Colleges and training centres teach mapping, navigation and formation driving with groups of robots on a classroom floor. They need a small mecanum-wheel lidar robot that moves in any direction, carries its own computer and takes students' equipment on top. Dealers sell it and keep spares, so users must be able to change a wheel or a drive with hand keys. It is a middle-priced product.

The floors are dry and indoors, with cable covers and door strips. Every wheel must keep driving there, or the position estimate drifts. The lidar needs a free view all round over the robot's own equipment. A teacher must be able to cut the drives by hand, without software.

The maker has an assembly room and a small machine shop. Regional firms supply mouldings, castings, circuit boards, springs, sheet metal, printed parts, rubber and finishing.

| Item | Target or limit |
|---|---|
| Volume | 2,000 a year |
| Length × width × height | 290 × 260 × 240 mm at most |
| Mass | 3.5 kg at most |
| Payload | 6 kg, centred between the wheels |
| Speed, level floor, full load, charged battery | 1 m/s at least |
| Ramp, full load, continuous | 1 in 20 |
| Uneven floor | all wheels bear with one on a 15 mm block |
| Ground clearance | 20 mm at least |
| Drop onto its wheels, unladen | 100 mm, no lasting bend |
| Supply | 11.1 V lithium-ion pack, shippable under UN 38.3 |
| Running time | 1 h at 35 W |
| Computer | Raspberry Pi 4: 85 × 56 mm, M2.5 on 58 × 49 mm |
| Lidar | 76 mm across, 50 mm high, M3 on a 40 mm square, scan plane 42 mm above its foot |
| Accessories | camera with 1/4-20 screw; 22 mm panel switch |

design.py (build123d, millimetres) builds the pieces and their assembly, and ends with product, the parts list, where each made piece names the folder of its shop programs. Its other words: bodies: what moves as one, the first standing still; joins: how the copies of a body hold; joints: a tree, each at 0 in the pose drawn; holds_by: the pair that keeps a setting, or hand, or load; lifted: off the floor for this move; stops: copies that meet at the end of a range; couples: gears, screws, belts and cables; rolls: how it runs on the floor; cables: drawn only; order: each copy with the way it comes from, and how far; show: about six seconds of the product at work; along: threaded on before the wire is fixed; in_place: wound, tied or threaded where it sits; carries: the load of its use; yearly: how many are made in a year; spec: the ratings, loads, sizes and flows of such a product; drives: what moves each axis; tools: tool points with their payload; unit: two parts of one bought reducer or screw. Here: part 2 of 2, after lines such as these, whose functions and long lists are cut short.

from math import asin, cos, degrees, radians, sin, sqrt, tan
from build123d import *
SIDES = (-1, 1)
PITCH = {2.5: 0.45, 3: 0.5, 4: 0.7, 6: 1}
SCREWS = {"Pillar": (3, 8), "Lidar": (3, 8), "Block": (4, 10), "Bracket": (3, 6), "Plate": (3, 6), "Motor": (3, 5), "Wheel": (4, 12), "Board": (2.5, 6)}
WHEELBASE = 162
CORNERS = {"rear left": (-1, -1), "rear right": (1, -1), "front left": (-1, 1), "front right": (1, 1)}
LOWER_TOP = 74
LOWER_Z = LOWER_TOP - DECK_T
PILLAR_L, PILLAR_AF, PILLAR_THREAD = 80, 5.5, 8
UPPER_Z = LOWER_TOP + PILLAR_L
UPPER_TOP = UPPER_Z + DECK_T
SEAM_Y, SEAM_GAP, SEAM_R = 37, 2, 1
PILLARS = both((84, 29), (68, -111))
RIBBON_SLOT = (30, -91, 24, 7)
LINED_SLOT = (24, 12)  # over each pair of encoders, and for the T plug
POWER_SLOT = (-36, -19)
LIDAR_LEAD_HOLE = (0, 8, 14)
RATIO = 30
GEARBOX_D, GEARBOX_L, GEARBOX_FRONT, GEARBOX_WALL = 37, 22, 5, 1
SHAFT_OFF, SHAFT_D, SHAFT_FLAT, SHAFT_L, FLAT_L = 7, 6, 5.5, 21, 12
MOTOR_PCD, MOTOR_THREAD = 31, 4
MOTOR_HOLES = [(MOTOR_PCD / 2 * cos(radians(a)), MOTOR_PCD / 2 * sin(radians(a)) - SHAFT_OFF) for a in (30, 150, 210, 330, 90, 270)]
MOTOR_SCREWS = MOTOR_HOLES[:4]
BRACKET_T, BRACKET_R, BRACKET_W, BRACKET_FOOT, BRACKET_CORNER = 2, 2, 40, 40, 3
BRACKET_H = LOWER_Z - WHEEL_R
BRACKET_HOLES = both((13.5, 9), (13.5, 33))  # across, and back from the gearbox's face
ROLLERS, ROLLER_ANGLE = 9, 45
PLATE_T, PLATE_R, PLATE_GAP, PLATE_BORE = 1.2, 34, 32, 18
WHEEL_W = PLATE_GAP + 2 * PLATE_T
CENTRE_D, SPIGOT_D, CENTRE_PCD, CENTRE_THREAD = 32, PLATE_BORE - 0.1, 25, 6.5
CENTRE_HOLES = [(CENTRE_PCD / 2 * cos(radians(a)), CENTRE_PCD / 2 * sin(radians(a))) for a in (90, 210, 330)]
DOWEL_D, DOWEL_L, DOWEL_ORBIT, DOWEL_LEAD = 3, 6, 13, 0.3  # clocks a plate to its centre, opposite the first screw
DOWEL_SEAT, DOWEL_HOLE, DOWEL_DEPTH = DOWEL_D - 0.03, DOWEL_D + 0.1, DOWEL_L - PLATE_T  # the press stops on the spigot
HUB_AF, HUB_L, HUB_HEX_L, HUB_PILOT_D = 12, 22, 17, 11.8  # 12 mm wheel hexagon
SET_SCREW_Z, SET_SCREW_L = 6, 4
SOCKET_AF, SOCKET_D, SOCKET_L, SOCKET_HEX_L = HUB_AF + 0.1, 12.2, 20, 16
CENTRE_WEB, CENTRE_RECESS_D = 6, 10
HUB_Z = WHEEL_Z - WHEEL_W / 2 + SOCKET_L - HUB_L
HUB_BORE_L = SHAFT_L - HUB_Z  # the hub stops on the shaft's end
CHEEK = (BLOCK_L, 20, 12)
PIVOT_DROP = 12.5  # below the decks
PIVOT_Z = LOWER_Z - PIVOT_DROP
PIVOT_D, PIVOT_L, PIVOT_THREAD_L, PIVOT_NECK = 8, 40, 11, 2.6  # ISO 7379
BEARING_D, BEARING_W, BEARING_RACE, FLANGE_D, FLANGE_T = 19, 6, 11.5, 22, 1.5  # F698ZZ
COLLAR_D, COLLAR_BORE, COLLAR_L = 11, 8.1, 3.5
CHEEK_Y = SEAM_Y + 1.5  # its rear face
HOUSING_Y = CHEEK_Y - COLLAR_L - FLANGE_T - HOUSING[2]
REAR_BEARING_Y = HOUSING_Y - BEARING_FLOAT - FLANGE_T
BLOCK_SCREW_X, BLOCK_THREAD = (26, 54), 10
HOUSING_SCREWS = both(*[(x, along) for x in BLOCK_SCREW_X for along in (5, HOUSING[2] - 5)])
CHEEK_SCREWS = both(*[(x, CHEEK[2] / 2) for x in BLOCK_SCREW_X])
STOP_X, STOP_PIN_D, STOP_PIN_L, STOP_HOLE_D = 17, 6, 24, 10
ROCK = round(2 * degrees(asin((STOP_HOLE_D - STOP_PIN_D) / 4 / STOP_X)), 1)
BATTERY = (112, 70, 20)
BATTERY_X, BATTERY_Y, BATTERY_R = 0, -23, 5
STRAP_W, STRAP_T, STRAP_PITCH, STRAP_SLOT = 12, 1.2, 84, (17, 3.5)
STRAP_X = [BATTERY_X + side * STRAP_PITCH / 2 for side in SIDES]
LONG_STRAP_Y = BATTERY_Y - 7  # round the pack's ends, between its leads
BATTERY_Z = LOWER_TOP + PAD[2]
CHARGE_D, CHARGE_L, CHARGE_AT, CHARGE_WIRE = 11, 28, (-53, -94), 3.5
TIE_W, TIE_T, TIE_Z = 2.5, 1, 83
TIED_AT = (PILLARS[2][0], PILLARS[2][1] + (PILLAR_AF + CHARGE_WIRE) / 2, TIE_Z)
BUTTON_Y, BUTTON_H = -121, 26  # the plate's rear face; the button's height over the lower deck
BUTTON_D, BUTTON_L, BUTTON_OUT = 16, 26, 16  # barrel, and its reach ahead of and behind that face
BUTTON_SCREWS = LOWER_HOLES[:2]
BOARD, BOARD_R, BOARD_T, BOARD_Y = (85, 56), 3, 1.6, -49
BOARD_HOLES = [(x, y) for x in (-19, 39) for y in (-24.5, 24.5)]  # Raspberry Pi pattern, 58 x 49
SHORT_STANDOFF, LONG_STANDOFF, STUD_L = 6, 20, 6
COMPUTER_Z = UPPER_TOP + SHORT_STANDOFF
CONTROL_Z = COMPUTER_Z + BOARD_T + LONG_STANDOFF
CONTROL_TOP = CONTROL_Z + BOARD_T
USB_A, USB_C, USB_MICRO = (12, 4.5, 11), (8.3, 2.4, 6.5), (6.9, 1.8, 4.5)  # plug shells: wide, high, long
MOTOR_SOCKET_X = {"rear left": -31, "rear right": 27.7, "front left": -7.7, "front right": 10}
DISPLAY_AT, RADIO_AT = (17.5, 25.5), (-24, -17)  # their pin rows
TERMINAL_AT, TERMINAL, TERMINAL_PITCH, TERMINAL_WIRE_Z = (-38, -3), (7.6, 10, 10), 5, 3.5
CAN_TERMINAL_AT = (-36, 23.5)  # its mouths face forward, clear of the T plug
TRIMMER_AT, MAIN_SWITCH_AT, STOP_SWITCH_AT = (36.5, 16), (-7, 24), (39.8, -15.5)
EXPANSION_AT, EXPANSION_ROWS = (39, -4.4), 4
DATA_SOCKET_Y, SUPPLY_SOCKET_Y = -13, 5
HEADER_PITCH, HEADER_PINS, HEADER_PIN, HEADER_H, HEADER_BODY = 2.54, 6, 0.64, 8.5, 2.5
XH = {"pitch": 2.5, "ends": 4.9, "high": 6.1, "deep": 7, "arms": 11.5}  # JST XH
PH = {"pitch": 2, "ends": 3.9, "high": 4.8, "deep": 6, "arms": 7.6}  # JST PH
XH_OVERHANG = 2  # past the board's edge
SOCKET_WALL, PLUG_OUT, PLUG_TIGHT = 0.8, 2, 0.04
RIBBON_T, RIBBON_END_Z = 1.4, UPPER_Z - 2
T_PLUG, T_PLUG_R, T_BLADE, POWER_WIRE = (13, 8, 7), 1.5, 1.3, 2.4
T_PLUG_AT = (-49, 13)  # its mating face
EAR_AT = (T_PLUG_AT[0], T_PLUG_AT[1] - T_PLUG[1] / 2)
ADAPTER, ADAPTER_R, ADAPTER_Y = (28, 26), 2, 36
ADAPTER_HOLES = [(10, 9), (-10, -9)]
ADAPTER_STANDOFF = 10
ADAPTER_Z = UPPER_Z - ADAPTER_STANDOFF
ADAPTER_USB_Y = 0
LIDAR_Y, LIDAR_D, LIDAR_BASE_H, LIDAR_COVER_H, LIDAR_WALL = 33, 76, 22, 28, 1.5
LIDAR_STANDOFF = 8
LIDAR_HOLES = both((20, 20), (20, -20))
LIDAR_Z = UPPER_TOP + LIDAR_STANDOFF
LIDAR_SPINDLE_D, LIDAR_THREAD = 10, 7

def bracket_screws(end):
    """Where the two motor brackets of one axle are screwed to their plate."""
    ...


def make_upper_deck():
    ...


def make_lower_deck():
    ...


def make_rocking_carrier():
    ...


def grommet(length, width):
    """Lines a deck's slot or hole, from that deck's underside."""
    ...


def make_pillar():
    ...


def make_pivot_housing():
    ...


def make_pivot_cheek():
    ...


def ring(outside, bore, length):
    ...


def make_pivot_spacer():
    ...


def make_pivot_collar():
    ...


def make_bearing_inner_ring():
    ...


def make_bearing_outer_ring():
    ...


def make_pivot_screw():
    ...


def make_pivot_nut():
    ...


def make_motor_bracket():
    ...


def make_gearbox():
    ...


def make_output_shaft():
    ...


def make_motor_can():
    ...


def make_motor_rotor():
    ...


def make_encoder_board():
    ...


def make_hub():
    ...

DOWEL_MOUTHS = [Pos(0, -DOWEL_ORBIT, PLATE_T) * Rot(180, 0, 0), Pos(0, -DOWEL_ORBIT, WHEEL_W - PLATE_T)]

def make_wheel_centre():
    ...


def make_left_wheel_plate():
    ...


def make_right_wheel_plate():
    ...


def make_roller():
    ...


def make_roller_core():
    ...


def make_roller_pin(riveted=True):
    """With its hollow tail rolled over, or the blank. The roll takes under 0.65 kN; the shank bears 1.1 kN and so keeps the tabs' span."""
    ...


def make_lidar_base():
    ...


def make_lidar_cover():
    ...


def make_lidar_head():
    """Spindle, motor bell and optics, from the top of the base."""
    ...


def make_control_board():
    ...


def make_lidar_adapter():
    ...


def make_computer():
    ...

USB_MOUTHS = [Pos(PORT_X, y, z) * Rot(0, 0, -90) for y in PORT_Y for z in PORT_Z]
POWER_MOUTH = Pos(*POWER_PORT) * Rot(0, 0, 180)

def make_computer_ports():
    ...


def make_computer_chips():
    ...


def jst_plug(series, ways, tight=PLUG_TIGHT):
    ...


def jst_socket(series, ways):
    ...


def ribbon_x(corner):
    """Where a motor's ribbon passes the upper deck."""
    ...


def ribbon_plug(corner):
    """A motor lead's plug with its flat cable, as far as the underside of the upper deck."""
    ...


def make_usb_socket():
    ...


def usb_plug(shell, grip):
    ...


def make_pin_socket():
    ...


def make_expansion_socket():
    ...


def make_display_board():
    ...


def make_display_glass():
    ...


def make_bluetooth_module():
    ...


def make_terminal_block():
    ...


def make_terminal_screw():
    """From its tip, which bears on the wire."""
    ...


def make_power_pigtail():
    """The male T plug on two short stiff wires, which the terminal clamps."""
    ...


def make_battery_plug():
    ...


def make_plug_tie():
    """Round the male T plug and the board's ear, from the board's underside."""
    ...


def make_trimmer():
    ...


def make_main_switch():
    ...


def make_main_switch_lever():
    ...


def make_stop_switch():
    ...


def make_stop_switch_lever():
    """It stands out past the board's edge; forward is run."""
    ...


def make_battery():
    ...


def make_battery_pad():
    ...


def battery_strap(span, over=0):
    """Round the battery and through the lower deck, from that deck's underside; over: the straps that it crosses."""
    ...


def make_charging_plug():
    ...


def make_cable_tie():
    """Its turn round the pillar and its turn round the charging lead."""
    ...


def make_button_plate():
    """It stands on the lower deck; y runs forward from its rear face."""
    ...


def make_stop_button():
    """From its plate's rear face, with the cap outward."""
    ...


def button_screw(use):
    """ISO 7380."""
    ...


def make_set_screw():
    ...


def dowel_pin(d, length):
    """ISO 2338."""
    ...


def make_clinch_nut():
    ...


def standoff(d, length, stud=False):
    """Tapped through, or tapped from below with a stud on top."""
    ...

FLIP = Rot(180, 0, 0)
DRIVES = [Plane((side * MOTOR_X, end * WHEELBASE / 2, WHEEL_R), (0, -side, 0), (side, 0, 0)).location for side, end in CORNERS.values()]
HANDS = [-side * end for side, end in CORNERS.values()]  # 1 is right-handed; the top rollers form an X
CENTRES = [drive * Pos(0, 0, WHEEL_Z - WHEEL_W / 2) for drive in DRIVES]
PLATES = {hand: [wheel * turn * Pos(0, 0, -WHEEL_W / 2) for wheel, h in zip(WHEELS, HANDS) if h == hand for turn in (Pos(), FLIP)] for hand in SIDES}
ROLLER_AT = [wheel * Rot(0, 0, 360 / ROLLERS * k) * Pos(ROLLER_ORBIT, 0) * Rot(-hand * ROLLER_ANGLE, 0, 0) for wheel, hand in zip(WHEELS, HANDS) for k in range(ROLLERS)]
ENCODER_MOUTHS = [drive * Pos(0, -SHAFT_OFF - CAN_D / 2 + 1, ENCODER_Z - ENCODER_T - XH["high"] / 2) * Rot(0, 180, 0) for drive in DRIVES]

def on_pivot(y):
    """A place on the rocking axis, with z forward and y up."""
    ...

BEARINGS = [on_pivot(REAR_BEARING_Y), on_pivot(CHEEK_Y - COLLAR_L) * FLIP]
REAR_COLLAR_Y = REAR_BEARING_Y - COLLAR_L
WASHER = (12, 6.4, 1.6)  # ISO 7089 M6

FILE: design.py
BUTTON_AT = Plane((0, BUTTON_Y, LOWER_TOP + BUTTON_H), (1, 0, 0), (0, -1, 0)).location
ON_COMPUTER = Pos(0, BOARD_Y, COMPUTER_Z + BOARD_T)
ON_CONTROL = Pos(0, BOARD_Y, CONTROL_TOP)
ADAPTER_AT = Pos(0, ADAPTER_Y, ADAPTER_Z) * Rot(0, 180, 0)  # it hangs under the upper deck
ON_ADAPTER = ADAPTER_AT * Pos(0, 0, BOARD_T)
MOTOR_MOUTHS = [ON_CONTROL * Pos(MOTOR_SOCKET_X[corner], -BOARD[1] / 2 - XH_OVERHANG, XH["high"] / 2) for corner in CORNERS]
SUPPLY_MOUTH = ON_CONTROL * Pos(BOARD[0] / 2 + XH_OVERHANG, SUPPLY_SOCKET_Y, XH["high"] / 2) * Rot(0, 0, 90)
MICRO_Z = USB_MICRO[1] / 2 + 0.4
MICRO_MOUTHS = [ON_CONTROL * Pos(-BOARD[0] / 2 - 0.5, DATA_SOCKET_Y, MICRO_Z) * Rot(0, 0, -90),
                ON_ADAPTER * Pos(ADAPTER[0] / 2 + 0.5, ADAPTER_USB_Y, MICRO_Z) * Rot(0, 0, 90)]
TERMINALS = [ON_CONTROL * Pos(*TERMINAL_AT), ON_CONTROL * Pos(*CAN_TERMINAL_AT) * Rot(0, 0, -90)]
T_MOUTH = ON_CONTROL * Pos(*T_PLUG_AT, TERMINAL_WIRE_Z) * FLIP
LIDAR_MOUTH = ON_ADAPTER * Pos(0, -ADAPTER[1] / 2, PH["high"] / 2)
A_GRIP, ANGLED_A_GRIP, ANGLED_C_GRIP, MICRO_GRIP = (15, 7.5, 16), (16, 8, 9), (14, 6, 9), (9.5, 5.5, 11)  # wide, high, long
BOARD_SCREWS = [*[Pos(x, BOARD_Y + y, UPPER_Z) * FLIP for x, y in BOARD_HOLES], *[ON_CONTROL * Pos(x, y) for x, y in BOARD_HOLES],
                *[Pos(-x, ADAPTER_Y + y, UPPER_TOP) for x, y in ADAPTER_HOLES], *[ON_ADAPTER * Pos(x, y) for x, y in ADAPTER_HOLES]]
DECK_SCREWS = bracket_screws(-1) + bracket_screws(1)
BLOCK_SCREWS = [(x, HOUSING_Y + y) for x, y in HOUSING_SCREWS] + [(x, CHEEK_Y + y) for x, y in CHEEK_SCREWS]

if __name__ == "__main__":
    def copies(piece, places):
        return [place * piece for place in places]

    assembly = Compound(children=[
        Pos(0, 0, LOWER_Z) * make_lower_deck(),  # Lower deck-1
        Pos(0, 0, LOWER_Z) * make_rocking_carrier(),  # Rocking carrier-1
        Pos(0, 0, UPPER_Z) * make_upper_deck(),  # Upper deck-1
        *copies(make_pillar(), [Pos(x, y, LOWER_TOP) for x, y in PILLARS]),  # Pillar
        *copies(button_screw("Pillar"), [Pos(x, y, LOWER_Z) * FLIP for x, y in PILLARS] + [Pos(x, y, UPPER_TOP) for x, y in PILLARS]),  # Pillar screw
        *copies(grommet(*LINED_SLOT), [Pos(0, end * WHEELBASE / 2, LOWER_Z) for end in SIDES] + [Pos(*POWER_SLOT, UPPER_Z)]),  # Oval grommet
        Pos(*LIDAR_LEAD_HOLE[:2], UPPER_Z) * grommet(LIDAR_LEAD_HOLE[2], LIDAR_LEAD_HOLE[2]),  # Round grommet-1
        Pos(0, BUTTON_Y, LOWER_TOP) * make_button_plate(),  # Button plate-1
        BUTTON_AT * make_stop_button(),  # Stop button-1

        on_pivot(HOUSING_Y) * make_pivot_housing(),  # Pivot housing-1
        on_pivot(CHEEK_Y) * make_pivot_cheek(),  # Pivot cheek-1
        *copies(make_bearing_outer_ring(), BEARINGS),  # Bearing outer ring
        *copies(make_bearing_inner_ring(), BEARINGS),  # Bearing inner ring
        on_pivot(REAR_BEARING_Y + BEARING_W) * make_pivot_spacer(),  # Pivot spacer-1
        *copies(make_pivot_collar(), [on_pivot(CHEEK_Y - COLLAR_L), on_pivot(REAR_COLLAR_Y)]),  # Pivot collar
        on_pivot(CHEEK_Y + CHEEK[2] - PIVOT_L) * make_pivot_screw(),  # Pivot screw-1
        on_pivot(REAR_COLLAR_Y) * FLIP * ring(*WASHER),  # Pivot washer-1
        on_pivot(REAR_COLLAR_Y - WASHER[2]) * FLIP * make_pivot_nut(),  # Pivot nut-1
        on_pivot(CHEEK_Y + CHEEK[2] - STOP_PIN_L) * Pos(STOP_X, 0) * dowel_pin(STOP_PIN_D, STOP_PIN_L),  # Stop pin-1
        *copies(button_screw("Block"), [Pos(x, y, LOWER_TOP) for x, y in BLOCK_SCREWS]),  # Block screw

        *copies(make_motor_bracket(), DRIVES),  # Motor bracket
        *copies(make_clinch_nut(), [drive * Pos(across, BRACKET_T - BRACKET_H, -back) * Rot(-90, 0, 0) for drive in DRIVES for across, back in BRACKET_HOLES] + [Pos(x, y, LOWER_TOP + BRACKET_T) for x, y in BUTTON_SCREWS]),  # Clinch nut
        *copies(button_screw("Bracket"), [Pos(x, y, LOWER_TOP) for x, y in DECK_SCREWS] + [Pos(x, y, LOWER_Z) * FLIP for x, y in BUTTON_SCREWS]),  # Bracket screw
        *copies(make_gearbox(), DRIVES),  # Gearbox
        *copies(make_output_shaft(), DRIVES),  # Output shaft
        *copies(make_motor_can(), DRIVES),  # Motor can
        *copies(make_motor_rotor(), DRIVES),  # Motor rotor
        *copies(make_encoder_board(), DRIVES),  # Encoder board
        *copies(jst_socket(XH, 6), ENCODER_MOUTHS),  # Encoder socket
        *copies(jst_plug(XH, 6), ENCODER_MOUTHS),  # Encoder plug
        *copies(button_screw("Motor"), [drive * Pos(x, y, BRACKET_T) for drive in DRIVES for x, y in MOTOR_SCREWS]),  # Motor screw
        *copies(make_hub(), [drive * Pos(0, 0, HUB_Z) for drive in DRIVES]),  # Hub
        *copies(make_set_screw(), [drive * Pos(0, SHAFT_FLAT - SHAFT_D / 2 + SET_SCREW_L, HUB_Z + SET_SCREW_Z) * Rot(-90, 0, 0) for drive in DRIVES]),  # Set screw

        *copies(make_wheel_centre(), CENTRES),  # Wheel centre
        *copies(dowel_pin(DOWEL_D, DOWEL_L), [centre * mouth * Pos(0, 0, -DOWEL_DEPTH) for centre in CENTRES for mouth in DOWEL_MOUTHS]),  # Plate dowel
        *copies(make_left_wheel_plate(), PLATES[-1]),  # Left wheel plate
        *copies(make_right_wheel_plate(), PLATES[1]),  # Right wheel plate
        *copies(button_screw("Plate"), [centre * Pos(x, y) * face for centre in CENTRES for face in (FLIP, Pos(0, 0, WHEEL_W)) for x, y in CENTRE_HOLES]),  # Plate screw
        *copies(make_roller(), ROLLER_AT),  # Roller
        *copies(make_roller_core(), ROLLER_AT),  # Roller core
        *copies(make_roller_pin(), ROLLER_AT),  # Roller pin
        *copies(button_screw("Wheel"), [centre * Pos(0, 0, SOCKET_L + CENTRE_WEB) for centre in CENTRES]),  # Wheel screw

        Pos(BATTERY_X, BATTERY_Y, LOWER_TOP) * make_battery_pad(),  # Battery pad-1
        Pos(BATTERY_X, BATTERY_Y, BATTERY_Z) * make_battery(),  # Battery-1
        *copies(battery_strap(BATTERY[1]), [Pos(x, BATTERY_Y, LOWER_Z) for x in STRAP_X]),  # Battery strap
        Pos(BATTERY_X, LONG_STRAP_Y, LOWER_Z) * Rot(0, 0, 90) * battery_strap(BATTERY[0], STRAP_T),  # Long battery strap-1
        Pos(*CHARGE_AT, LOWER_TOP + CHARGE_D / 2) * Rot(-90, 0, 0) * make_charging_plug(),  # Charging plug-1
        Pos(*PILLARS[2], TIE_Z) * make_cable_tie(),  # Cable tie-1

        Pos(0, LIDAR_Y, LIDAR_Z) * make_lidar_base(),  # Lidar base-1
        Pos(0, LIDAR_Y, LIDAR_Z + LIDAR_BASE_H) * make_lidar_cover(),  # Lidar cover-1
        Pos(0, LIDAR_Y, LIDAR_Z + LIDAR_BASE_H) * make_lidar_head(),  # Lidar head-1
        *copies(standoff(3, LIDAR_STANDOFF, stud=True), [Pos(x, LIDAR_Y + y, UPPER_TOP) for x, y in LIDAR_HOLES]),  # Lidar standoff
        *copies(button_screw("Lidar"), [Pos(x, LIDAR_Y + y, UPPER_Z) * FLIP for x, y in LIDAR_HOLES]),  # Lidar screw
        ADAPTER_AT * make_lidar_adapter(),  # Lidar adapter-1
        *copies(standoff(2.5, ADAPTER_STANDOFF), [ADAPTER_AT * Pos(x, y) * FLIP for x, y in ADAPTER_HOLES]),  # Adapter standoff
        LIDAR_MOUTH * jst_socket(PH, 4),  # Lidar socket-1
        LIDAR_MOUTH * jst_plug(PH, 4),  # Lidar plug-1

        *copies(standoff(2.5, SHORT_STANDOFF, stud=True), [Pos(x, BOARD_Y + y, UPPER_TOP) for x, y in BOARD_HOLES]),  # Short standoff
        *copies(standoff(2.5, LONG_STANDOFF), [ON_COMPUTER * Pos(x, y) for x, y in BOARD_HOLES]),  # Long standoff
        *copies(button_screw("Board"), BOARD_SCREWS),  # Board screw
        Pos(0, BOARD_Y, COMPUTER_Z) * make_computer(),  # Computer-1
        ON_COMPUTER * make_computer_ports(),  # Computer ports-1
        ON_COMPUTER * make_computer_chips(),  # Computer chips-1
        Pos(0, BOARD_Y, CONTROL_Z) * make_control_board(),  # Control board-1
        *copies(jst_socket(XH, 6), MOTOR_MOUTHS),  # Ribbon socket
        MOTOR_MOUTHS[0] * ribbon_plug("rear left"),  # Rear left ribbon plug-1
        MOTOR_MOUTHS[1] * ribbon_plug("rear right"),  # Rear right ribbon plug-1
        MOTOR_MOUTHS[2] * ribbon_plug("front left"),  # Front left ribbon plug-1
        MOTOR_MOUTHS[3] * ribbon_plug("front right"),  # Front right ribbon plug-1
        *copies(make_pin_socket(), [ON_CONTROL * Pos(*DISPLAY_AT), ON_CONTROL * Pos(*RADIO_AT)]),  # Pin socket
        ON_CONTROL * Pos(*DISPLAY_AT, HEADER_H) * make_display_board(),  # Display board-1
        ON_CONTROL * Pos(*DISPLAY_AT, HEADER_H) * make_display_glass(),  # Display glass-1
        ON_CONTROL * Pos(*RADIO_AT, HEADER_H) * make_bluetooth_module(),  # Bluetooth module-1
        ON_CONTROL * Pos(*TRIMMER_AT) * make_trimmer(),  # Trimmer-1
        ON_CONTROL * Pos(*MAIN_SWITCH_AT) * make_main_switch(),  # Main switch-1
        ON_CONTROL * Pos(*MAIN_SWITCH_AT) * make_main_switch_lever(),  # Main switch lever-1
        ON_CONTROL * Pos(*STOP_SWITCH_AT) * make_stop_switch(),  # Stop switch-1
        ON_CONTROL * Pos(*STOP_SWITCH_AT) * make_stop_switch_lever(),  # Stop switch lever-1
        ON_CONTROL * Pos(*EXPANSION_AT) * make_expansion_socket(),  # Expansion socket-1
        *copies(make_terminal_block(), TERMINALS),  # Terminal block
        *copies(make_terminal_screw(), [block * Pos(0, side * TERMINAL_PITCH / 2, TERMINAL_WIRE_Z + POWER_WIRE / 2) for block in TERMINALS for side in SIDES]),  # Terminal screw
        T_MOUTH * make_power_pigtail(),  # Power pigtail-1
        T_MOUTH * make_battery_plug(),  # Battery plug-1
        ON_CONTROL * Pos(*EAR_AT, -BOARD_T) * make_plug_tie(),  # Plug tie-1
        SUPPLY_MOUTH * jst_socket(XH, 2),  # Supply socket-1
        SUPPLY_MOUTH * jst_plug(XH, 2),  # Supply plug-1
        ON_COMPUTER * POWER_MOUTH * usb_plug(USB_C, ANGLED_C_GRIP),  # USB C plug-1
        *copies(make_usb_socket(), MICRO_MOUTHS),  # USB socket
        *copies(usb_plug(USB_MICRO, MICRO_GRIP), MICRO_MOUTHS),  # USB micro plug
        ON_COMPUTER * USB_MOUTHS[0] * usb_plug(USB_A, A_GRIP),  # USB A plug-1
        ON_COMPUTER * USB_MOUTHS[1] * usb_plug(USB_A, ANGLED_A_GRIP),  # USB angled plug-1
    ])


# ================================================================ the product
def point(place, x=0, y=0, z=0):
    return [round(v, 3) for v in (place * Pos(x, y, z)).position]


def way(place, x=0, y=0, z=1):
    return [round(v, 6) for v in (place * Pos(x, y, z)).position - place.position]


def some(piece, count, group=0):
    """The names of one group of a piece's copies."""
    return [f"{piece}-{group * count + k + 1}" for k in range(count)]


def thread(d, start, end, male=False):
    return {"male": male, "d": d, "pitch": PITCH[d], "from": list(start), "to": list(end)}


def made(name, material, finish, **more):
    return {name: {"folder": name.lower().replace(" ", "_"), "material": material, "finish": finish, **more}}


def bought(what, material, finish, grams, **more):
    return {"bought": what, "material": material, "finish": finish, "grams": grams, **more}


def bought_standoff(d, length, grams, stud=False):
    threads = [thread(d, (0, 0, 0), (0, 0, length - stud))] + [thread(d, (0, 0, length), (0, 0, length + STUD_L), True)] * stud
    kind = f"male-female hexagon standoff M{d} x {length} + {STUD_L}" if stud else f"hexagon standoff M{d} x {length}, female-female"
    return bought(f"{kind}, brass", "brass", "brass", grams, threads=threads)


def block_threads(screws):
    return [thread(4, (x, PIVOT_DROP, z), (x, PIVOT_DROP - BLOCK_THREAD, z)) for x, z in screws]


def put(names, direction=(0, 0, 1), travel=30):
    return {"put": [names] if isinstance(names, str) else names, "from": list(direction), "travel": travel}


def plug_in(name, mouth, travel=8):
    return put(name, way(mouth, 0, -1, 0), travel)


def cable(d, finish, *stations):
    return {"d": d, "finish": finish, "through": [["chassis", list(at), list(heading)] for at, heading in stations]}


def ribbon(n):
    """The six wires of one ribbon, from the upper deck on to its motor."""
    corner, (side, end) = list(CORNERS.items())[n]
    axle, carrier, wire, down = end * WHEELBASE / 2, "rocker" if end > 0 else "chassis", RIBBON_T, (0, 0, -1)
    # body, middle, heading, from wire to wire
    stations = [("chassis", (ribbon_x(corner), RIBBON_SLOT[1], RIBBON_END_Z), down, (wire, 0, 0))]
    if end > 0:  # over the battery, with slack for rocking
        stations += [("chassis", (side * 22, -60, 120), (0, 1, -0.2), (wire, 0, 0)),
                     ("chassis", (side * 16, 0, 108), (0, 1, 0), (1, 0, side)),
                     ("chassis", (side * 10, 50, 110), (0, 1, 0), (0, 0, side * wire))]
    stations += [(carrier, (side * 5.5, axle, LOWER_TOP + 8), down, (0, side * wire, 0)),
                 (carrier, (side * 5.5, axle, LOWER_Z), down, (0, side * wire, 0)),
                 (carrier, point(ENCODER_MOUTHS[n], y=-PLUG_OUT), down, (0, side * XH["pitch"], 0))]
    return [{"d": wire, "finish": "white plastic",
             "through": [[body, [round(m + (k - 2.5) * s, 2) for m, s in zip(middle, step)], list(heading)] for body, middle, heading, step in stations]} for k in range(6)]


def drive_steps(n):
    drive, i = DRIVES[n], n + 1
    return {"group": f"drive {i}", "steps": [
        {"put": [f"Motor bracket-{i}"]},
        put(some("Clinch nut", 4, n), (0, 0, -1), 10),
        put([f"{part}-{i}" for part in ("Gearbox", "Output shaft", "Motor can", "Motor rotor", "Encoder board", "Encoder socket")], way(drive, z=-1), 70),
        put(some("Motor screw", 4, n), way(drive)),
        put(f"Encoder plug-{i}"),
        put(f"Hub-{i}", way(drive)),
        put(f"Set screw-{i}", (0, 0, -1))]}


def wheel_steps(n):
    plate, first = ("Left" if HANDS[n] < 0 else "Right") + " wheel plate", 2 * HANDS[:n].count(HANDS[n])
    steps = [{"put": [f"Wheel centre-{n + 1}"]}]
    for face, z in enumerate(SIDES):
        steps += [put(names, way(DRIVES[n], z=z)) for names in (f"Plate dowel-{2 * n + face + 1}", f"{plate}-{first + face + 1}", some("Plate screw", 3, 2 * n + face))]
    # each core is filled with silicone grease, which spares the rubber; the riveter closes to a fixed height
    for k in range(n * ROLLERS, (n + 1) * ROLLERS):
        steps += [put(f"@roller {k + 1}", way(ROLLER_AT[k], 1, 0, 0), 20), put(f"Roller pin-{k + 1}", way(ROLLER_AT[k]), 45)]
    return {"group": f"wheel {n + 1}", "steps": steps}


GEAR_MOTOR = "spur gearbox 30:1 with DC motor 12 V 4 W and 13-pulse Hall encoder, 37 mm, 366 rpm, 0.10 N m"
LIDAR = "360 degree time-of-flight lidar with brushless motor, 5 V 2 W, 10 Hz"
COMPUTER = "Raspberry Pi 4 single-board computer with heat sink, 5 V 7 W"
DISPLAY = "0.96 inch OLED display module, 128 x 64, 3.3 V"
MAIN_SWITCH = "sub-miniature right-angle toggle switch for boards, 28 V 3 A"
STOP_SLIDER = "right-angle slide switch SPDT for boards, 8.6 x 4.4, lever 4, motor stop, 12 V 0.1 A"
SCREW_TERMINAL = "screw terminal block for boards, 2 ways, 5 mm, 15 A"
BEARING = "flanged ball bearing F698ZZ, 8 x 19 x 6"
ALLOY, BAR, WHITE = "aluminium 5052-H32", "aluminium 6061-T6", "white paint"
CONTROL_PARTS = [*some("Ribbon socket", 4), *some("Pin socket", 2), *some("Terminal block", 2), "Trimmer-1", "Main switch-1", "Stop switch-1", "Expansion socket-1", "Supply socket-1", "USB socket-1"]
COMES_WITH = {"Main switch-1": ["Main switch lever-1"], "Stop switch-1": ["Stop switch lever-1"], "Terminal block-1": some("Terminal screw", 2), "Terminal block-2": some("Terminal screw", 2, 1)}
ADAPTER_PARTS = ["Lidar socket-1", "USB socket-2"]
RIBBONS = [f"{corner.capitalize()} ribbon plug" for corner in CORNERS]
ROLLER_NUMBERS = range(1, len(ROLLER_AT) + 1)
FORWARD, BACK, BELOW = (0, 1, 0), (0, -1, 0), (0, 0, -1)

product = {
    "name": "Small mecanum-wheel lidar robot",
    "yearly": 2000,
    "pieces": {
        **made("Lower deck", ALLOY, WHITE), **made("Rocking carrier", ALLOY, WHITE), **made("Upper deck", ALLOY, WHITE),
        **made("Pillar", "brass C360", "nickel", threads=[thread(3, (0, 0, 0), (0, 0, PILLAR_THREAD)), thread(3, (0, 0, PILLAR_L), (0, 0, PILLAR_L - PILLAR_THREAD))]),
        **made("Pivot housing", BAR, "aluminium", threads=block_threads(HOUSING_SCREWS)),
        **made("Pivot cheek", BAR, "aluminium", threads=block_threads(CHEEK_SCREWS)),
        **made("Pivot spacer", BAR, "aluminium"), **made("Pivot collar", BAR, "aluminium"),
        **made("Motor bracket", "steel HC340LA", "zinc steel"),
        **made("Hub", "brass C360", "brass", threads=[thread(4, (0, 0, HUB_L), (0, 0, HUB_BORE_L)), thread(3, (0, HUB_AF / 2, SET_SCREW_Z), (0, SHAFT_D / 2, SET_SCREW_Z))]),
        **made("Wheel centre", BAR, "aluminium", threads=[thread(3, (x, y, z), (x, y, z + inward * CENTRE_THREAD)) for x, y in CENTRE_HOLES for z, inward in ((PLATE_T, 1), (WHEEL_W - PLATE_T, -1))]),
        **made("Left wheel plate", ALLOY, "aluminium"), **made("Right wheel plate", ALLOY, "aluminium"),
        **made("Roller", "rubber NR", "black rubber"), **made("Roller core", "brass C360", "brass"),
        **made("Roller pin", "cold-heading steel C10C", "nickel", set=True),
        **made("Battery pad", "foam", "black foam"),
        **made("Button plate", ALLOY, WHITE),
        **made("Control board", "FR4", "#1f8a4c plastic"), **made("Lidar adapter", "FR4", "#1f8a4c plastic"),
        "Gearbox": bought(GEAR_MOTOR, "steel", "zinc steel", 62, threads=[thread(3, (x, y, 0), (x, y, -MOTOR_THREAD)) for x, y in MOTOR_HOLES]),
        "Output shaft": bought(GEAR_MOTOR, "steel", "steel", 16),
        "Motor can": bought(GEAR_MOTOR, "steel", "zinc steel", 62),
        "Motor rotor": bought(GEAR_MOTOR, "steel", "blackened steel", 28),
        "Encoder board": bought(GEAR_MOTOR, "FR4", "#1c5c38 plastic", 3),
        "Encoder socket": bought(GEAR_MOTOR, "PA6", "white plastic", 0.4),
        "Lidar base": bought(LIDAR, "PC", "#1b1b1d plastic", 130, threads=[thread(3, (x, y, 0), (x, y, LIDAR_THREAD)) for x, y in LIDAR_HOLES]),
        "Lidar cover": bought(LIDAR, "PC", "#0c0b0a plastic", 20),
        "Lidar head": bought(LIDAR, "PC", "dark grey plastic", 45),
        "Computer": bought(COMPUTER, "FR4", "#2a7d3f plastic", 20),
        "Computer ports": bought(COMPUTER, "steel", "nickel", 19),
        "Computer chips": bought(COMPUTER, "aluminium", "black paint", 11),
        "Display board": bought(DISPLAY, "FR4", "#24408e plastic", 2.5),
        "Display glass": bought(DISPLAY, "glass", "#17121f plastic", 2),
        "Bluetooth module": bought("Bluetooth serial module, six pins, 3.3 V", "FR4", "#5c8fd6 plastic", 4),
        "Trimmer": bought("trimmer potentiometer 3386P with knob, 10k", "PA6", "#2f78c4 plastic", 1),
        "Main switch": bought(MAIN_SWITCH, "PA6", "#8c2a2e plastic", 1.2),
        "Main switch lever": bought(MAIN_SWITCH, "brass", "chrome", 0.6),
        "Stop switch": bought(STOP_SLIDER, "PA6", "black plastic", 0.4),
        "Stop switch lever": bought(STOP_SLIDER, "acetal (POM)", "black plastic", 0.03),
        "Stop button": bought("latching push switch with red 25 mm cap, snap-in for a 16 mm hole in 2 mm sheet, opens when pushed, 12 V 0.1 A", "PA6", "#c42534 plastic", 12),
        "Expansion socket": bought("socket strip, 2 x 4 ways, 2.54 mm", "PBT", "black plastic", 0.6),
        "Terminal block": bought(SCREW_TERMINAL, "PA6", "#1c5aa8 plastic", 1.4, threads=[thread(2.5, (0, side * TERMINAL_PITCH / 2, 7.5), (0, side * TERMINAL_PITCH / 2, 4.7)) for side in SIDES]),
        "Terminal screw": bought(SCREW_TERMINAL, "steel", "zinc steel", 0.2, threads=[thread(2.5, (0, 0, 3.3), (0, 0, 0), True)]),
        "Pin socket": bought("six-way socket strip for a plug-in module, 2.54 mm", "PBT", "black plastic", 0.5),
        "Ribbon socket": bought("JST XH side-entry socket, 6 ways, 3 A", "PA6", "white plastic", 0.7),
        **{name: bought(f"JST XH plug, 6 ways, 3 A, on the flat cable to the {corner} drive", "PVC", "white plastic", 2) for name, corner in zip(RIBBONS, CORNERS)},
        "Encoder plug": bought("JST XH plug, 6 ways, 3 A, on the flat cable's far end", "PA6", "white plastic", 0.4),
        "Supply socket": bought("JST XH side-entry socket, 2 ways, 3 A", "PA6", "white plastic", 0.3),
        "Supply plug": bought("JST XH plug, 2 ways, 3 A", "PA6", "white plastic", 0.3),
        "Lidar socket": bought("JST PH side-entry socket, 4 ways, 2 A", "PA6", "white plastic", 0.3),
        "Lidar plug": bought("JST PH plug, 4 ways, 2 A", "PA6", "white plastic", 0.3),
        "USB socket": bought("USB micro-B socket for boards", "stainless steel 304", "nickel", 0.3),
        "USB micro plug": bought("short moulded USB micro-B plug", "PVC", "black plastic", 2),
        "USB A plug": bought("short USB-A plug in an aluminium sleeve", "aluminium", "aluminium", 5),
        "USB angled plug": bought("moulded right-angle USB-A plug", "PVC", "black plastic", 4),
        "USB C plug": bought("moulded right-angle USB-C plug, 3 A", "PVC", "black plastic", 3),
        "Power pigtail": bought("T plug, male, 30 A, on two 1.5 mm2 wires", "PA6", "#c42534 plastic", 4),
        "Battery plug": bought("T plug, female, 30 A", "PA6", "#d62d3e plastic", 3),
        "Charging plug": bought("DC 5.5 x 2.1 in-line charging plug, 3 A", "PVC", "black plastic", 5),
        "Battery": bought("lithium-ion battery pack 3S2P 18650, 11.1 V 5.2 Ah, 20 A, with protection board, thermistor and a 15 A fuse ahead of its leads", "lithium cells in a PVC sleeve", "#18181b plastic", 350),
        "Battery strap": bought("hook-and-loop strap 12 x 250", "fabric", "black fabric", 2, flexible=True),
        "Long battery strap": bought("hook-and-loop strap 12 x 350", "fabric", "black fabric", 3, flexible=True),
        **dict.fromkeys(("Cable tie", "Plug tie"), bought("cable tie 2.5 x 100", "PA6", "black plastic", 0.2)),
        "Oval grommet": bought("oval rubber grommet for a 24 x 12 slot in 2 mm sheet", "rubber EPDM", "black rubber", 1.2),
        "Round grommet": bought("rubber grommet for a 14 mm hole in 2 mm sheet", "rubber EPDM", "black rubber", 0.7),
        "Bearing outer ring": bought(BEARING, "bearing steel 100Cr6", "steel", 5.5),
        "Bearing inner ring": bought(BEARING, "bearing steel 100Cr6", "steel", 2.5),
        "Pivot screw": bought("shoulder screw 8 x 40, M6, ISO 7379, 12.9", "alloy steel 12.9", "blackened steel", 23, threads=[thread(6, (0, 0, -PIVOT_NECK), (0, 0, -PIVOT_THREAD_L), True)]),
        "Pivot washer": {"bought": "ISO7089 M6"}, "Pivot nut": {"bought": "ISO7040 M6"}, "Stop pin": {"bought": f"ISO2338 {STOP_PIN_D}x{STOP_PIN_L}"},
        "Plate dowel": {"bought": f"ISO2338 {DOWEL_D}x{DOWEL_L}"}, "Clinch nut": {"bought": "CLINCH M3"}, "Set screw": {"bought": f"ISO4026 M3x{SET_SCREW_L}"},
        **{f"{use} screw": {"bought": f"ISO7380 M{d}x{length}", "finish": "stainless steel"} for use, (d, length) in SCREWS.items()},
        "Lidar standoff": bought_standoff(3, LIDAR_STANDOFF, 1.7, stud=True),
        "Short standoff": bought_standoff(2.5, SHORT_STANDOFF, 1.1, stud=True),
        "Long standoff": bought_standoff(2.5, LONG_STANDOFF, 3.2),
        "Adapter standoff": bought_standoff(2.5, ADAPTER_STANDOFF, 1.5),
    },
    "bodies": {
        "chassis": ["Lower deck-1"],
        "rocker": ["Rocking carrier-1", "Pivot cheek-1", "Pivot screw-1", "Pivot washer-1", "Pivot nut-1", "Pivot spacer-1", "Stop pin-1", "Oval grommet-2",
                   *some("Pivot collar", 2), *some("Bearing inner ring", 2), *some("Block screw", 4, 2),
                   *[name for part in ("Clinch nut", "Bracket screw", "Motor screw") for name in some(part, 8, 1)],
                   *[name for part in ("Motor bracket", "Gearbox", "Motor can", "Encoder board", "Encoder socket", "Encoder plug") for name in some(part, 2, 1)]],
        **{f"{corner} wheel": [*[f"{part}-{n + 1}" for part in ("Output shaft", "Hub", "Set screw", "Wheel centre", "Wheel screw")],
                               *some(("Left" if HANDS[n] < 0 else "Right") + " wheel plate", 2, HANDS[:n].count(HANDS[n])),
                               *some("Plate screw", 6, n), *some("Plate dowel", 2, n), *some("Roller pin", ROLLERS, n)] for n, corner in enumerate(CORNERS)},
        **{f"{corner} rotor": [f"Motor rotor-{n + 1}"] for n, corner in enumerate(CORNERS)},
        **{f"roller {i}": [f"Roller core-{i}", f"Roller-{i}"] for i in ROLLER_NUMBERS},
        "lidar head": ["Lidar head-1"],
    },
    "joins": [  # the screws of wheels, hubs, motors and pivot blocks go in with medium threadlocker, which is not listed
        *[[name, f"Motor bracket-{n + 1}", "press"] for n in range(4) for name in some("Clinch nut", 4, n)],
        ["Bearing outer ring-2", "Pivot housing-1", "press"],
        *[[name, f"Wheel centre-{n + 1}", "press"] for n in range(4) for name in some("Plate dowel", 2, n)],
        ["Stop pin-1", "Pivot cheek-1", "press"],
        *[[name, "Button plate-1", "press"] for name in some("Clinch nut", 2, 8)],
        ["Stop button-1", "Button plate-1", "snap"],
        *[[f"Roller-{i}", f"Roller core-{i}", "overmould"] for i in ROLLER_NUMBERS],
        *[[name, ("Left" if HANDS[n] < 0 else "Right") + f" wheel plate-{2 * HANDS[:n].count(HANDS[n]) + 1}", "stake"] for n in range(4) for name in some("Roller pin", ROLLERS, n)],
        ["Oval grommet-1", "Lower deck-1", "snap"], ["Oval grommet-2", "Rocking carrier-1", "snap"], ["Oval grommet-3", "Upper deck-1", "snap"],
        ["Round grommet-1", "Upper deck-1", "snap"], ["Cable tie-1", "Pillar-3", "tie"],
        ["Battery pad-1", "Lower deck-1", "glue"],
        *[[name, "Battery-1", "tie"] for name in [*some("Battery strap", 2), "Long battery strap-1"]],
        ["Plug tie-1", "Power pigtail-1", "tie"], ["Plug tie-1", "Control board-1", "tie"],
        ["Charging plug-1", "Lower deck-1", "rests"],  # on the short free end of its lead; lifted out to charge
        *[[name, "Control board-1", "solder"] for name in CONTROL_PARTS],
        *[[name, "Lidar adapter-1", "solder"] for name in ADAPTER_PARTS],
        # plugs and modules hold by their spring contacts and pull out by hand
        *[[f"{kind} plug-{i}", f"{kind} socket-{i}", "press"] for kind, count in (("Encoder", 4), ("Supply", 1), ("Lidar", 1)) for i in range(1, count + 1)],
        *[[f"{name}-1", f"Ribbon socket-{n + 1}", "press"] for n, name in enumerate(RIBBONS)],
        *[[f"USB micro plug-{i}", f"USB socket-{i}", "press"] for i in (1, 2)],
        *[[f"USB {kind} plug-1", "Computer ports-1", "press"] for kind in ("A", "angled", "C")],
        ["Display board-1", "Pin socket-1", "press"], ["Bluetooth module-1", "Pin socket-2", "press"],
        ["Computer ports-1", "Computer-1", "solder"], ["Battery plug-1", "Power pigtail-1", "press"],
    ],
    "joints": [
        # an uneven floor rocks the axle; on a level one the robot has to be lifted for it
        {"name": "rocking axle", "type": "hinge", "on": "chassis", "moves": "rocker", "at": [0, SEAM_Y, PIVOT_Z], "axis": [0, 1, 0], "range": [-ROCK, ROCK], "holds_by": "load", "lifted": True},
        *[{"name": f"{corner} wheel", "type": "hinge", "on": "rocker" if end > 0 else "chassis", "moves": f"{corner} wheel", "at": point(drive), "axis": [-1, 0, 0]}
          for (corner, (_, end)), drive in zip(CORNERS.items(), DRIVES)],
        *[{"name": f"{corner} rotor", "type": "hinge", "on": "rocker" if end > 0 else "chassis", "moves": f"{corner} rotor", "at": point(drive, 0, -SHAFT_OFF, -GEARBOX_L), "axis": [-1, 0, 0]}
          for (corner, (_, end)), drive in zip(CORNERS.items(), DRIVES)],
        *[{"name": f"roller {i}", "type": "hinge", "on": f"{list(CORNERS)[(i - 1) // ROLLERS]} wheel", "moves": f"roller {i}", "at": point(place), "axis": way(place)}
          for i, place in zip(ROLLER_NUMBERS, ROLLER_AT)],
        {"name": "lidar scan", "type": "hinge", "on": "chassis", "moves": "lidar head", "at": [0, LIDAR_Y, LIDAR_Z + LIDAR_BASE_H], "axis": [0, 0, 1]},
    ],
    "stops": [{"joint": "rocking axle", "at": side * ROCK, "between": ["Stop pin-1", "Pivot housing-1"]} for side in SIDES],
    "couples": [{"follows": f"{corner} rotor", "drive": f"{corner} wheel", "ratio": RATIO, "between": [f"Motor rotor-{n + 1}", f"Output shaft-{n + 1}"], "unit": True} for n, corner in enumerate(CORNERS)],
    # it also slides sideways and turns on the spot, with its wheels driven against each other
    "rolls": {"along": [0, 1, 0], "wheels": [[f"{corner} wheel", *some("Roller", ROLLERS, n)] for n, corner in enumerate(CORNERS)]},
    "drives": [  # on 12 V the motors stall at 0.44 N m and 3.2 A; the bridges limit them to 1.83 A; speed is without load, on 11.1 V
        *[{"joint": f"{corner} wheel", "by": [f"Motor can-{n + 1}", f"Motor rotor-{n + 1}"], "rated": 0.1, "peak": 0.25, "speed": 335 * 6} for n, corner in enumerate(CORNERS)],
        {"joint": "lidar scan", "by": ["Lidar base-1", "Lidar head-1"], "rated": 0.005, "peak": 0.01, "speed": 3600},
    ],
    # the centre of the load, which is shared between both sides of the deck, inside the four pillars; the nose carries only a camera
    "tools": [{"on": "Upper deck-1", "at": [0, -12, UPPER_TOP], "payload_kg": 6}],
    "carries": [{"on": ["Upper deck-1"], "newtons": 60}],
    # Rails: 11.1 V from the battery, its protection board and its own 15 A fuse, through T plug, terminal and the board's 12 A fuse, to two transistors:
    #        motor rail, 7.3 A at most, on only while main switch, stop switch and stop button are all closed, so either stop cuts the drives without the controller;
    #        logic rail, 2.5 A, by the main switch alone; from it 5 V 5 A by the control board's converter, and 3.3 V 0.5 A by its regulator.
    # Each wheel motor: one DRV8870 bridge limited to 1.83 A, its shunt read by the controller, and a resettable fuse that holds 0.75 A and opens
    #        from 1.5 A, by the outer two wires of its white ribbon. Each encoder: 3.3 V and a timer's two inputs, by the inner four.
    # Computer: 5 V 3 A by the right black lead; serial link to the control board by the left one.
    # Lidar and its motor: 5 V 0.4 A and data by its own lead to the adapter, and by USB on to the computer. No brakes, no fan.
    "cables": [
        *[wire for n in range(4) for wire in ribbon(n)],
        *[cable(POWER_WIRE, finish,
                ((BATTERY_X - BATTERY[0] / 2, -14 + 3 * side, BATTERY_Z + 10), (-1, 0, 0)),
                ((-70, -16 + 2 * side, 100), (0, 0, 1)),
                ((POWER_SLOT[0] - 4 + 1.5 * side, POWER_SLOT[1], UPPER_Z - 6), (0, 0, 1)),
                ((POWER_SLOT[0] - 4 + 1.5 * side, POWER_SLOT[1], UPPER_TOP + 1), (0, 0, 1)),
                (point(T_MOUTH, side * TERMINAL_PITCH / 2, -T_PLUG[1] - 11, 11), (0, 0, 1)),
                (point(T_MOUTH, side * TERMINAL_PITCH / 2, -T_PLUG[1]), BACK)) for side, finish in zip(SIDES, ("black plastic", "#b3202c plastic"))],  # plus on the T's bar
        cable(CHARGE_WIRE, "black plastic",  # charging lead, tied clear of the wheel
              ((BATTERY_X - BATTERY[0] / 2, -48, BATTERY_Z + 10), (-1, 0, 0)),
              ((-71, -60, 88), (-0.35, -1, 0.1)), ((-80, -94, 88), (0, -1, -0.2)), (TIED_AT, (1, 0, 0)),
              ((*CHARGE_AT, LOWER_TOP + CHARGE_D / 2), FORWARD)),
        cable(3.2, "black plastic",  # computer to control board
              (point(ON_COMPUTER * USB_MOUTHS[0], y=-A_GRIP[2]), (-1, 0, 0)), ((-80, -48, 171), (0, -1, 0.4)),
              (point(MICRO_MOUTHS[0], y=-MICRO_GRIP[2]), (1, 0, 0))),
        cable(3.2, "black plastic",  # 5 V to the computer
              (point(SUPPLY_MOUTH, y=-PLUG_OUT), (1, 0, 0)), ((59, -29, 191), FORWARD), ((44, -14, 192), (-1, 0, 0)), ((16, -14, 192), (-1, 0, 0)),
              ((3, -14, 179), BELOW), ((16, -15.5, 165.2), (1, 0, 0)),
              (point(ON_COMPUTER * POWER_MOUTH, ANGLED_C_GRIP[0] / 2, -ANGLED_C_GRIP[2] / 2), (1, 0, 0))),
        cable(2.6, "black plastic",  # computer to lidar adapter
              (point(ON_COMPUTER * USB_MOUTHS[1], -ANGLED_A_GRIP[0] / 2, -ANGLED_A_GRIP[2] / 2), FORWARD), ((-40, -12, 175), (1, 0, -0.3)),
              ((POWER_SLOT[0] + 6, POWER_SLOT[1], UPPER_TOP), BELOW), ((POWER_SLOT[0] + 6, POWER_SLOT[1], UPPER_Z - 2), BELOW),
              ((-34, 0, 137), (-0.3, 1, 0)), ((-38, 24, 139), FORWARD), (point(MICRO_MOUTHS[1], y=-MICRO_GRIP[2]), (1, 0, 0))),
        cable(2.2, "black plastic",  # control board, where it is soldered beside the stop switch, to stop button
              ((35, -63, CONTROL_Z), BELOW), ((44, -74, 173), (0, -1, -0.5)),
              ((40.4, RIBBON_SLOT[1], UPPER_TOP + 2), BELOW), ((40.4, RIBBON_SLOT[1], UPPER_Z - 2), BELOW),
              (point(BUTTON_AT, BUTTON_D / 2, 0, 4 - BUTTON_L), (-1, 0, 0))),
        cable(2.6, "black plastic",  # lidar to its adapter
              ((*LIDAR_LEAD_HOLE[:2], LIDAR_Z), BELOW), ((*LIDAR_LEAD_HOLE[:2], UPPER_TOP), BELOW), (point(LIDAR_MOUTH, y=-PLUG_OUT), FORWARD)),
    ],
    "order": [
        *[{"group": f"roller {i}", "steps": [{"put": [f"Roller core-{i}"]}, put(f"Roller-{i}", way(place), 40)]} for i, place in zip(ROLLER_NUMBERS, ROLLER_AT)],
        *[wheel_steps(n) for n in range(4)],
        *[drive_steps(n) for n in range(4)],

        {"group": "housing", "steps": [{"put": ["Pivot housing-1"]}, put(["Bearing outer ring-2", "Bearing inner ring-2"], FORWARD)]},
        {"group": "cheek", "steps": [{"put": ["Pivot cheek-1"]}, put("Stop pin-1", BACK), put("Pivot screw-1", FORWARD, 60), put("Pivot collar-1", BACK, 45)]},
        {"group": "front axle", "steps": [
            {"put": ["Rocking carrier-1"]}, put("Oval grommet-2"), put("@cheek", BELOW), put(some("Block screw", 4, 2)),
            put("@drive 3", BELOW), put("@drive 4", BELOW), put(some("Bracket screw", 8, 1))]},
        {"group": "control board", "steps": [
            {"put": ["Control board-1"]}, *[put([name, *COMES_WITH.get(name, [])]) for name in CONTROL_PARTS],
            put("Power pigtail-1", (-1, 0, 0), 25), {"put": ["Plug tie-1"], "in_place": "tied"}]},
        {"group": "adapter", "steps": [{"put": ["Lidar adapter-1"]}, put(ADAPTER_PARTS, BELOW)]},
        {"group": "stop button", "steps": [{"put": ["Button plate-1"]}, put(some("Clinch nut", 2, 8), travel=10), put("Stop button-1", BACK, 40)]},
        {"group": "lidar", "steps": [{"put": ["Lidar base-1", "Lidar head-1", "Lidar cover-1"]}, put(some("Lidar standoff", 4), BELOW)]},
        {"group": "upper deck", "steps": [
            {"put": ["Upper deck-1"]}, put(["Round grommet-1", "Oval grommet-3"]),
            put(some("Adapter standoff", 2), BELOW), put(some("Board screw", 2, 4)), put("@adapter", BELOW), put(some("Board screw", 2, 5), BELOW),
            put(some("Short standoff", 4)), put(some("Board screw", 4), BELOW),
            put(["Computer-1", "Computer ports-1", "Computer chips-1"]), put(some("Long standoff", 4)),
            plug_in("USB C plug-1", POWER_MOUTH, 15),
            put("@control board"), put(some("Board screw", 4, 1)),
            put(["Display board-1", "Display glass-1"]), put("Bluetooth module-1"),
            put("@lidar", travel=60), put(some("Lidar screw", 4), BELOW)]},
        {"put": ["Lower deck-1"]}, put("Oval grommet-1"),
        put(some("Pillar", 4)), put(some("Pillar screw", 4), BELOW),
        put("@stop button"), put(some("Bracket screw", 2, 8), BELOW),
        put("@housing", BELOW), put(some("Block screw", 8)),
        put("@drive 1", BELOW), put("@drive 2", BELOW), put(some("Bracket screw", 8)),
        put("@front axle", FORWARD, 60), put("Pivot spacer-1", BACK, 35), put(["Bearing outer ring-1", "Bearing inner ring-1"], BACK, 25),
        put("Pivot collar-2", BACK, 20), put("Pivot washer-1", BACK, 20), put("Pivot nut-1", BACK, 20),
        put("Battery pad-1", travel=90), put("Battery-1", travel=90), put("Charging plug-1", travel=90),
        {"put": some("Battery strap", 2), "in_place": "threaded"}, {"put": ["Long battery strap-1"], "in_place": "threaded"}, {"put": ["Cable tie-1"], "in_place": "tied"},
        put("@upper deck"), put(some("Pillar screw", 4, 1)),
        # each ribbon is one limp lead from its encoder plug, drawn as wires below the upper deck and as a solid above
        *[{"put": [f"{name}-1"], "in_place": "threaded"} for name in RIBBONS],
        plug_in("Lidar plug-1", LIDAR_MOUTH), plug_in("Supply plug-1", SUPPLY_MOUTH),
        *[plug_in(f"USB micro plug-{n + 1}", mouth) for n, mouth in enumerate(MICRO_MOUTHS)],
        plug_in(["USB A plug-1", "USB angled plug-1"], USB_MOUTHS[0], 15), plug_in("Battery plug-1", T_MOUTH),
        *[step for n, drive in enumerate(DRIVES) for step in (put(f"@wheel {n + 1}", way(drive), 40), put(f"Wheel screw-{n + 1}", way(drive)))],
    ],
    "show": [
        {"move": {"roll": 300, "lidar scan": 1440}, "seconds": 2},
        {"move": {"rocking axle": 6, "lidar scan": 1800}, "seconds": 0.5},
        {"move": {"rocking axle": -6, "lidar scan": 2520}, "seconds": 1},
        {"move": {"rocking axle": 0, "lidar scan": 2880}, "seconds": 0.5},
        {"move": {"roll": 0, "lidar scan": 4320}, "seconds": 2},
    ],
    "spec": {"size": [230, 267, 214], "grams": 3200, "volts": 11.1, "watts": 35, "run_hours": 1},
}
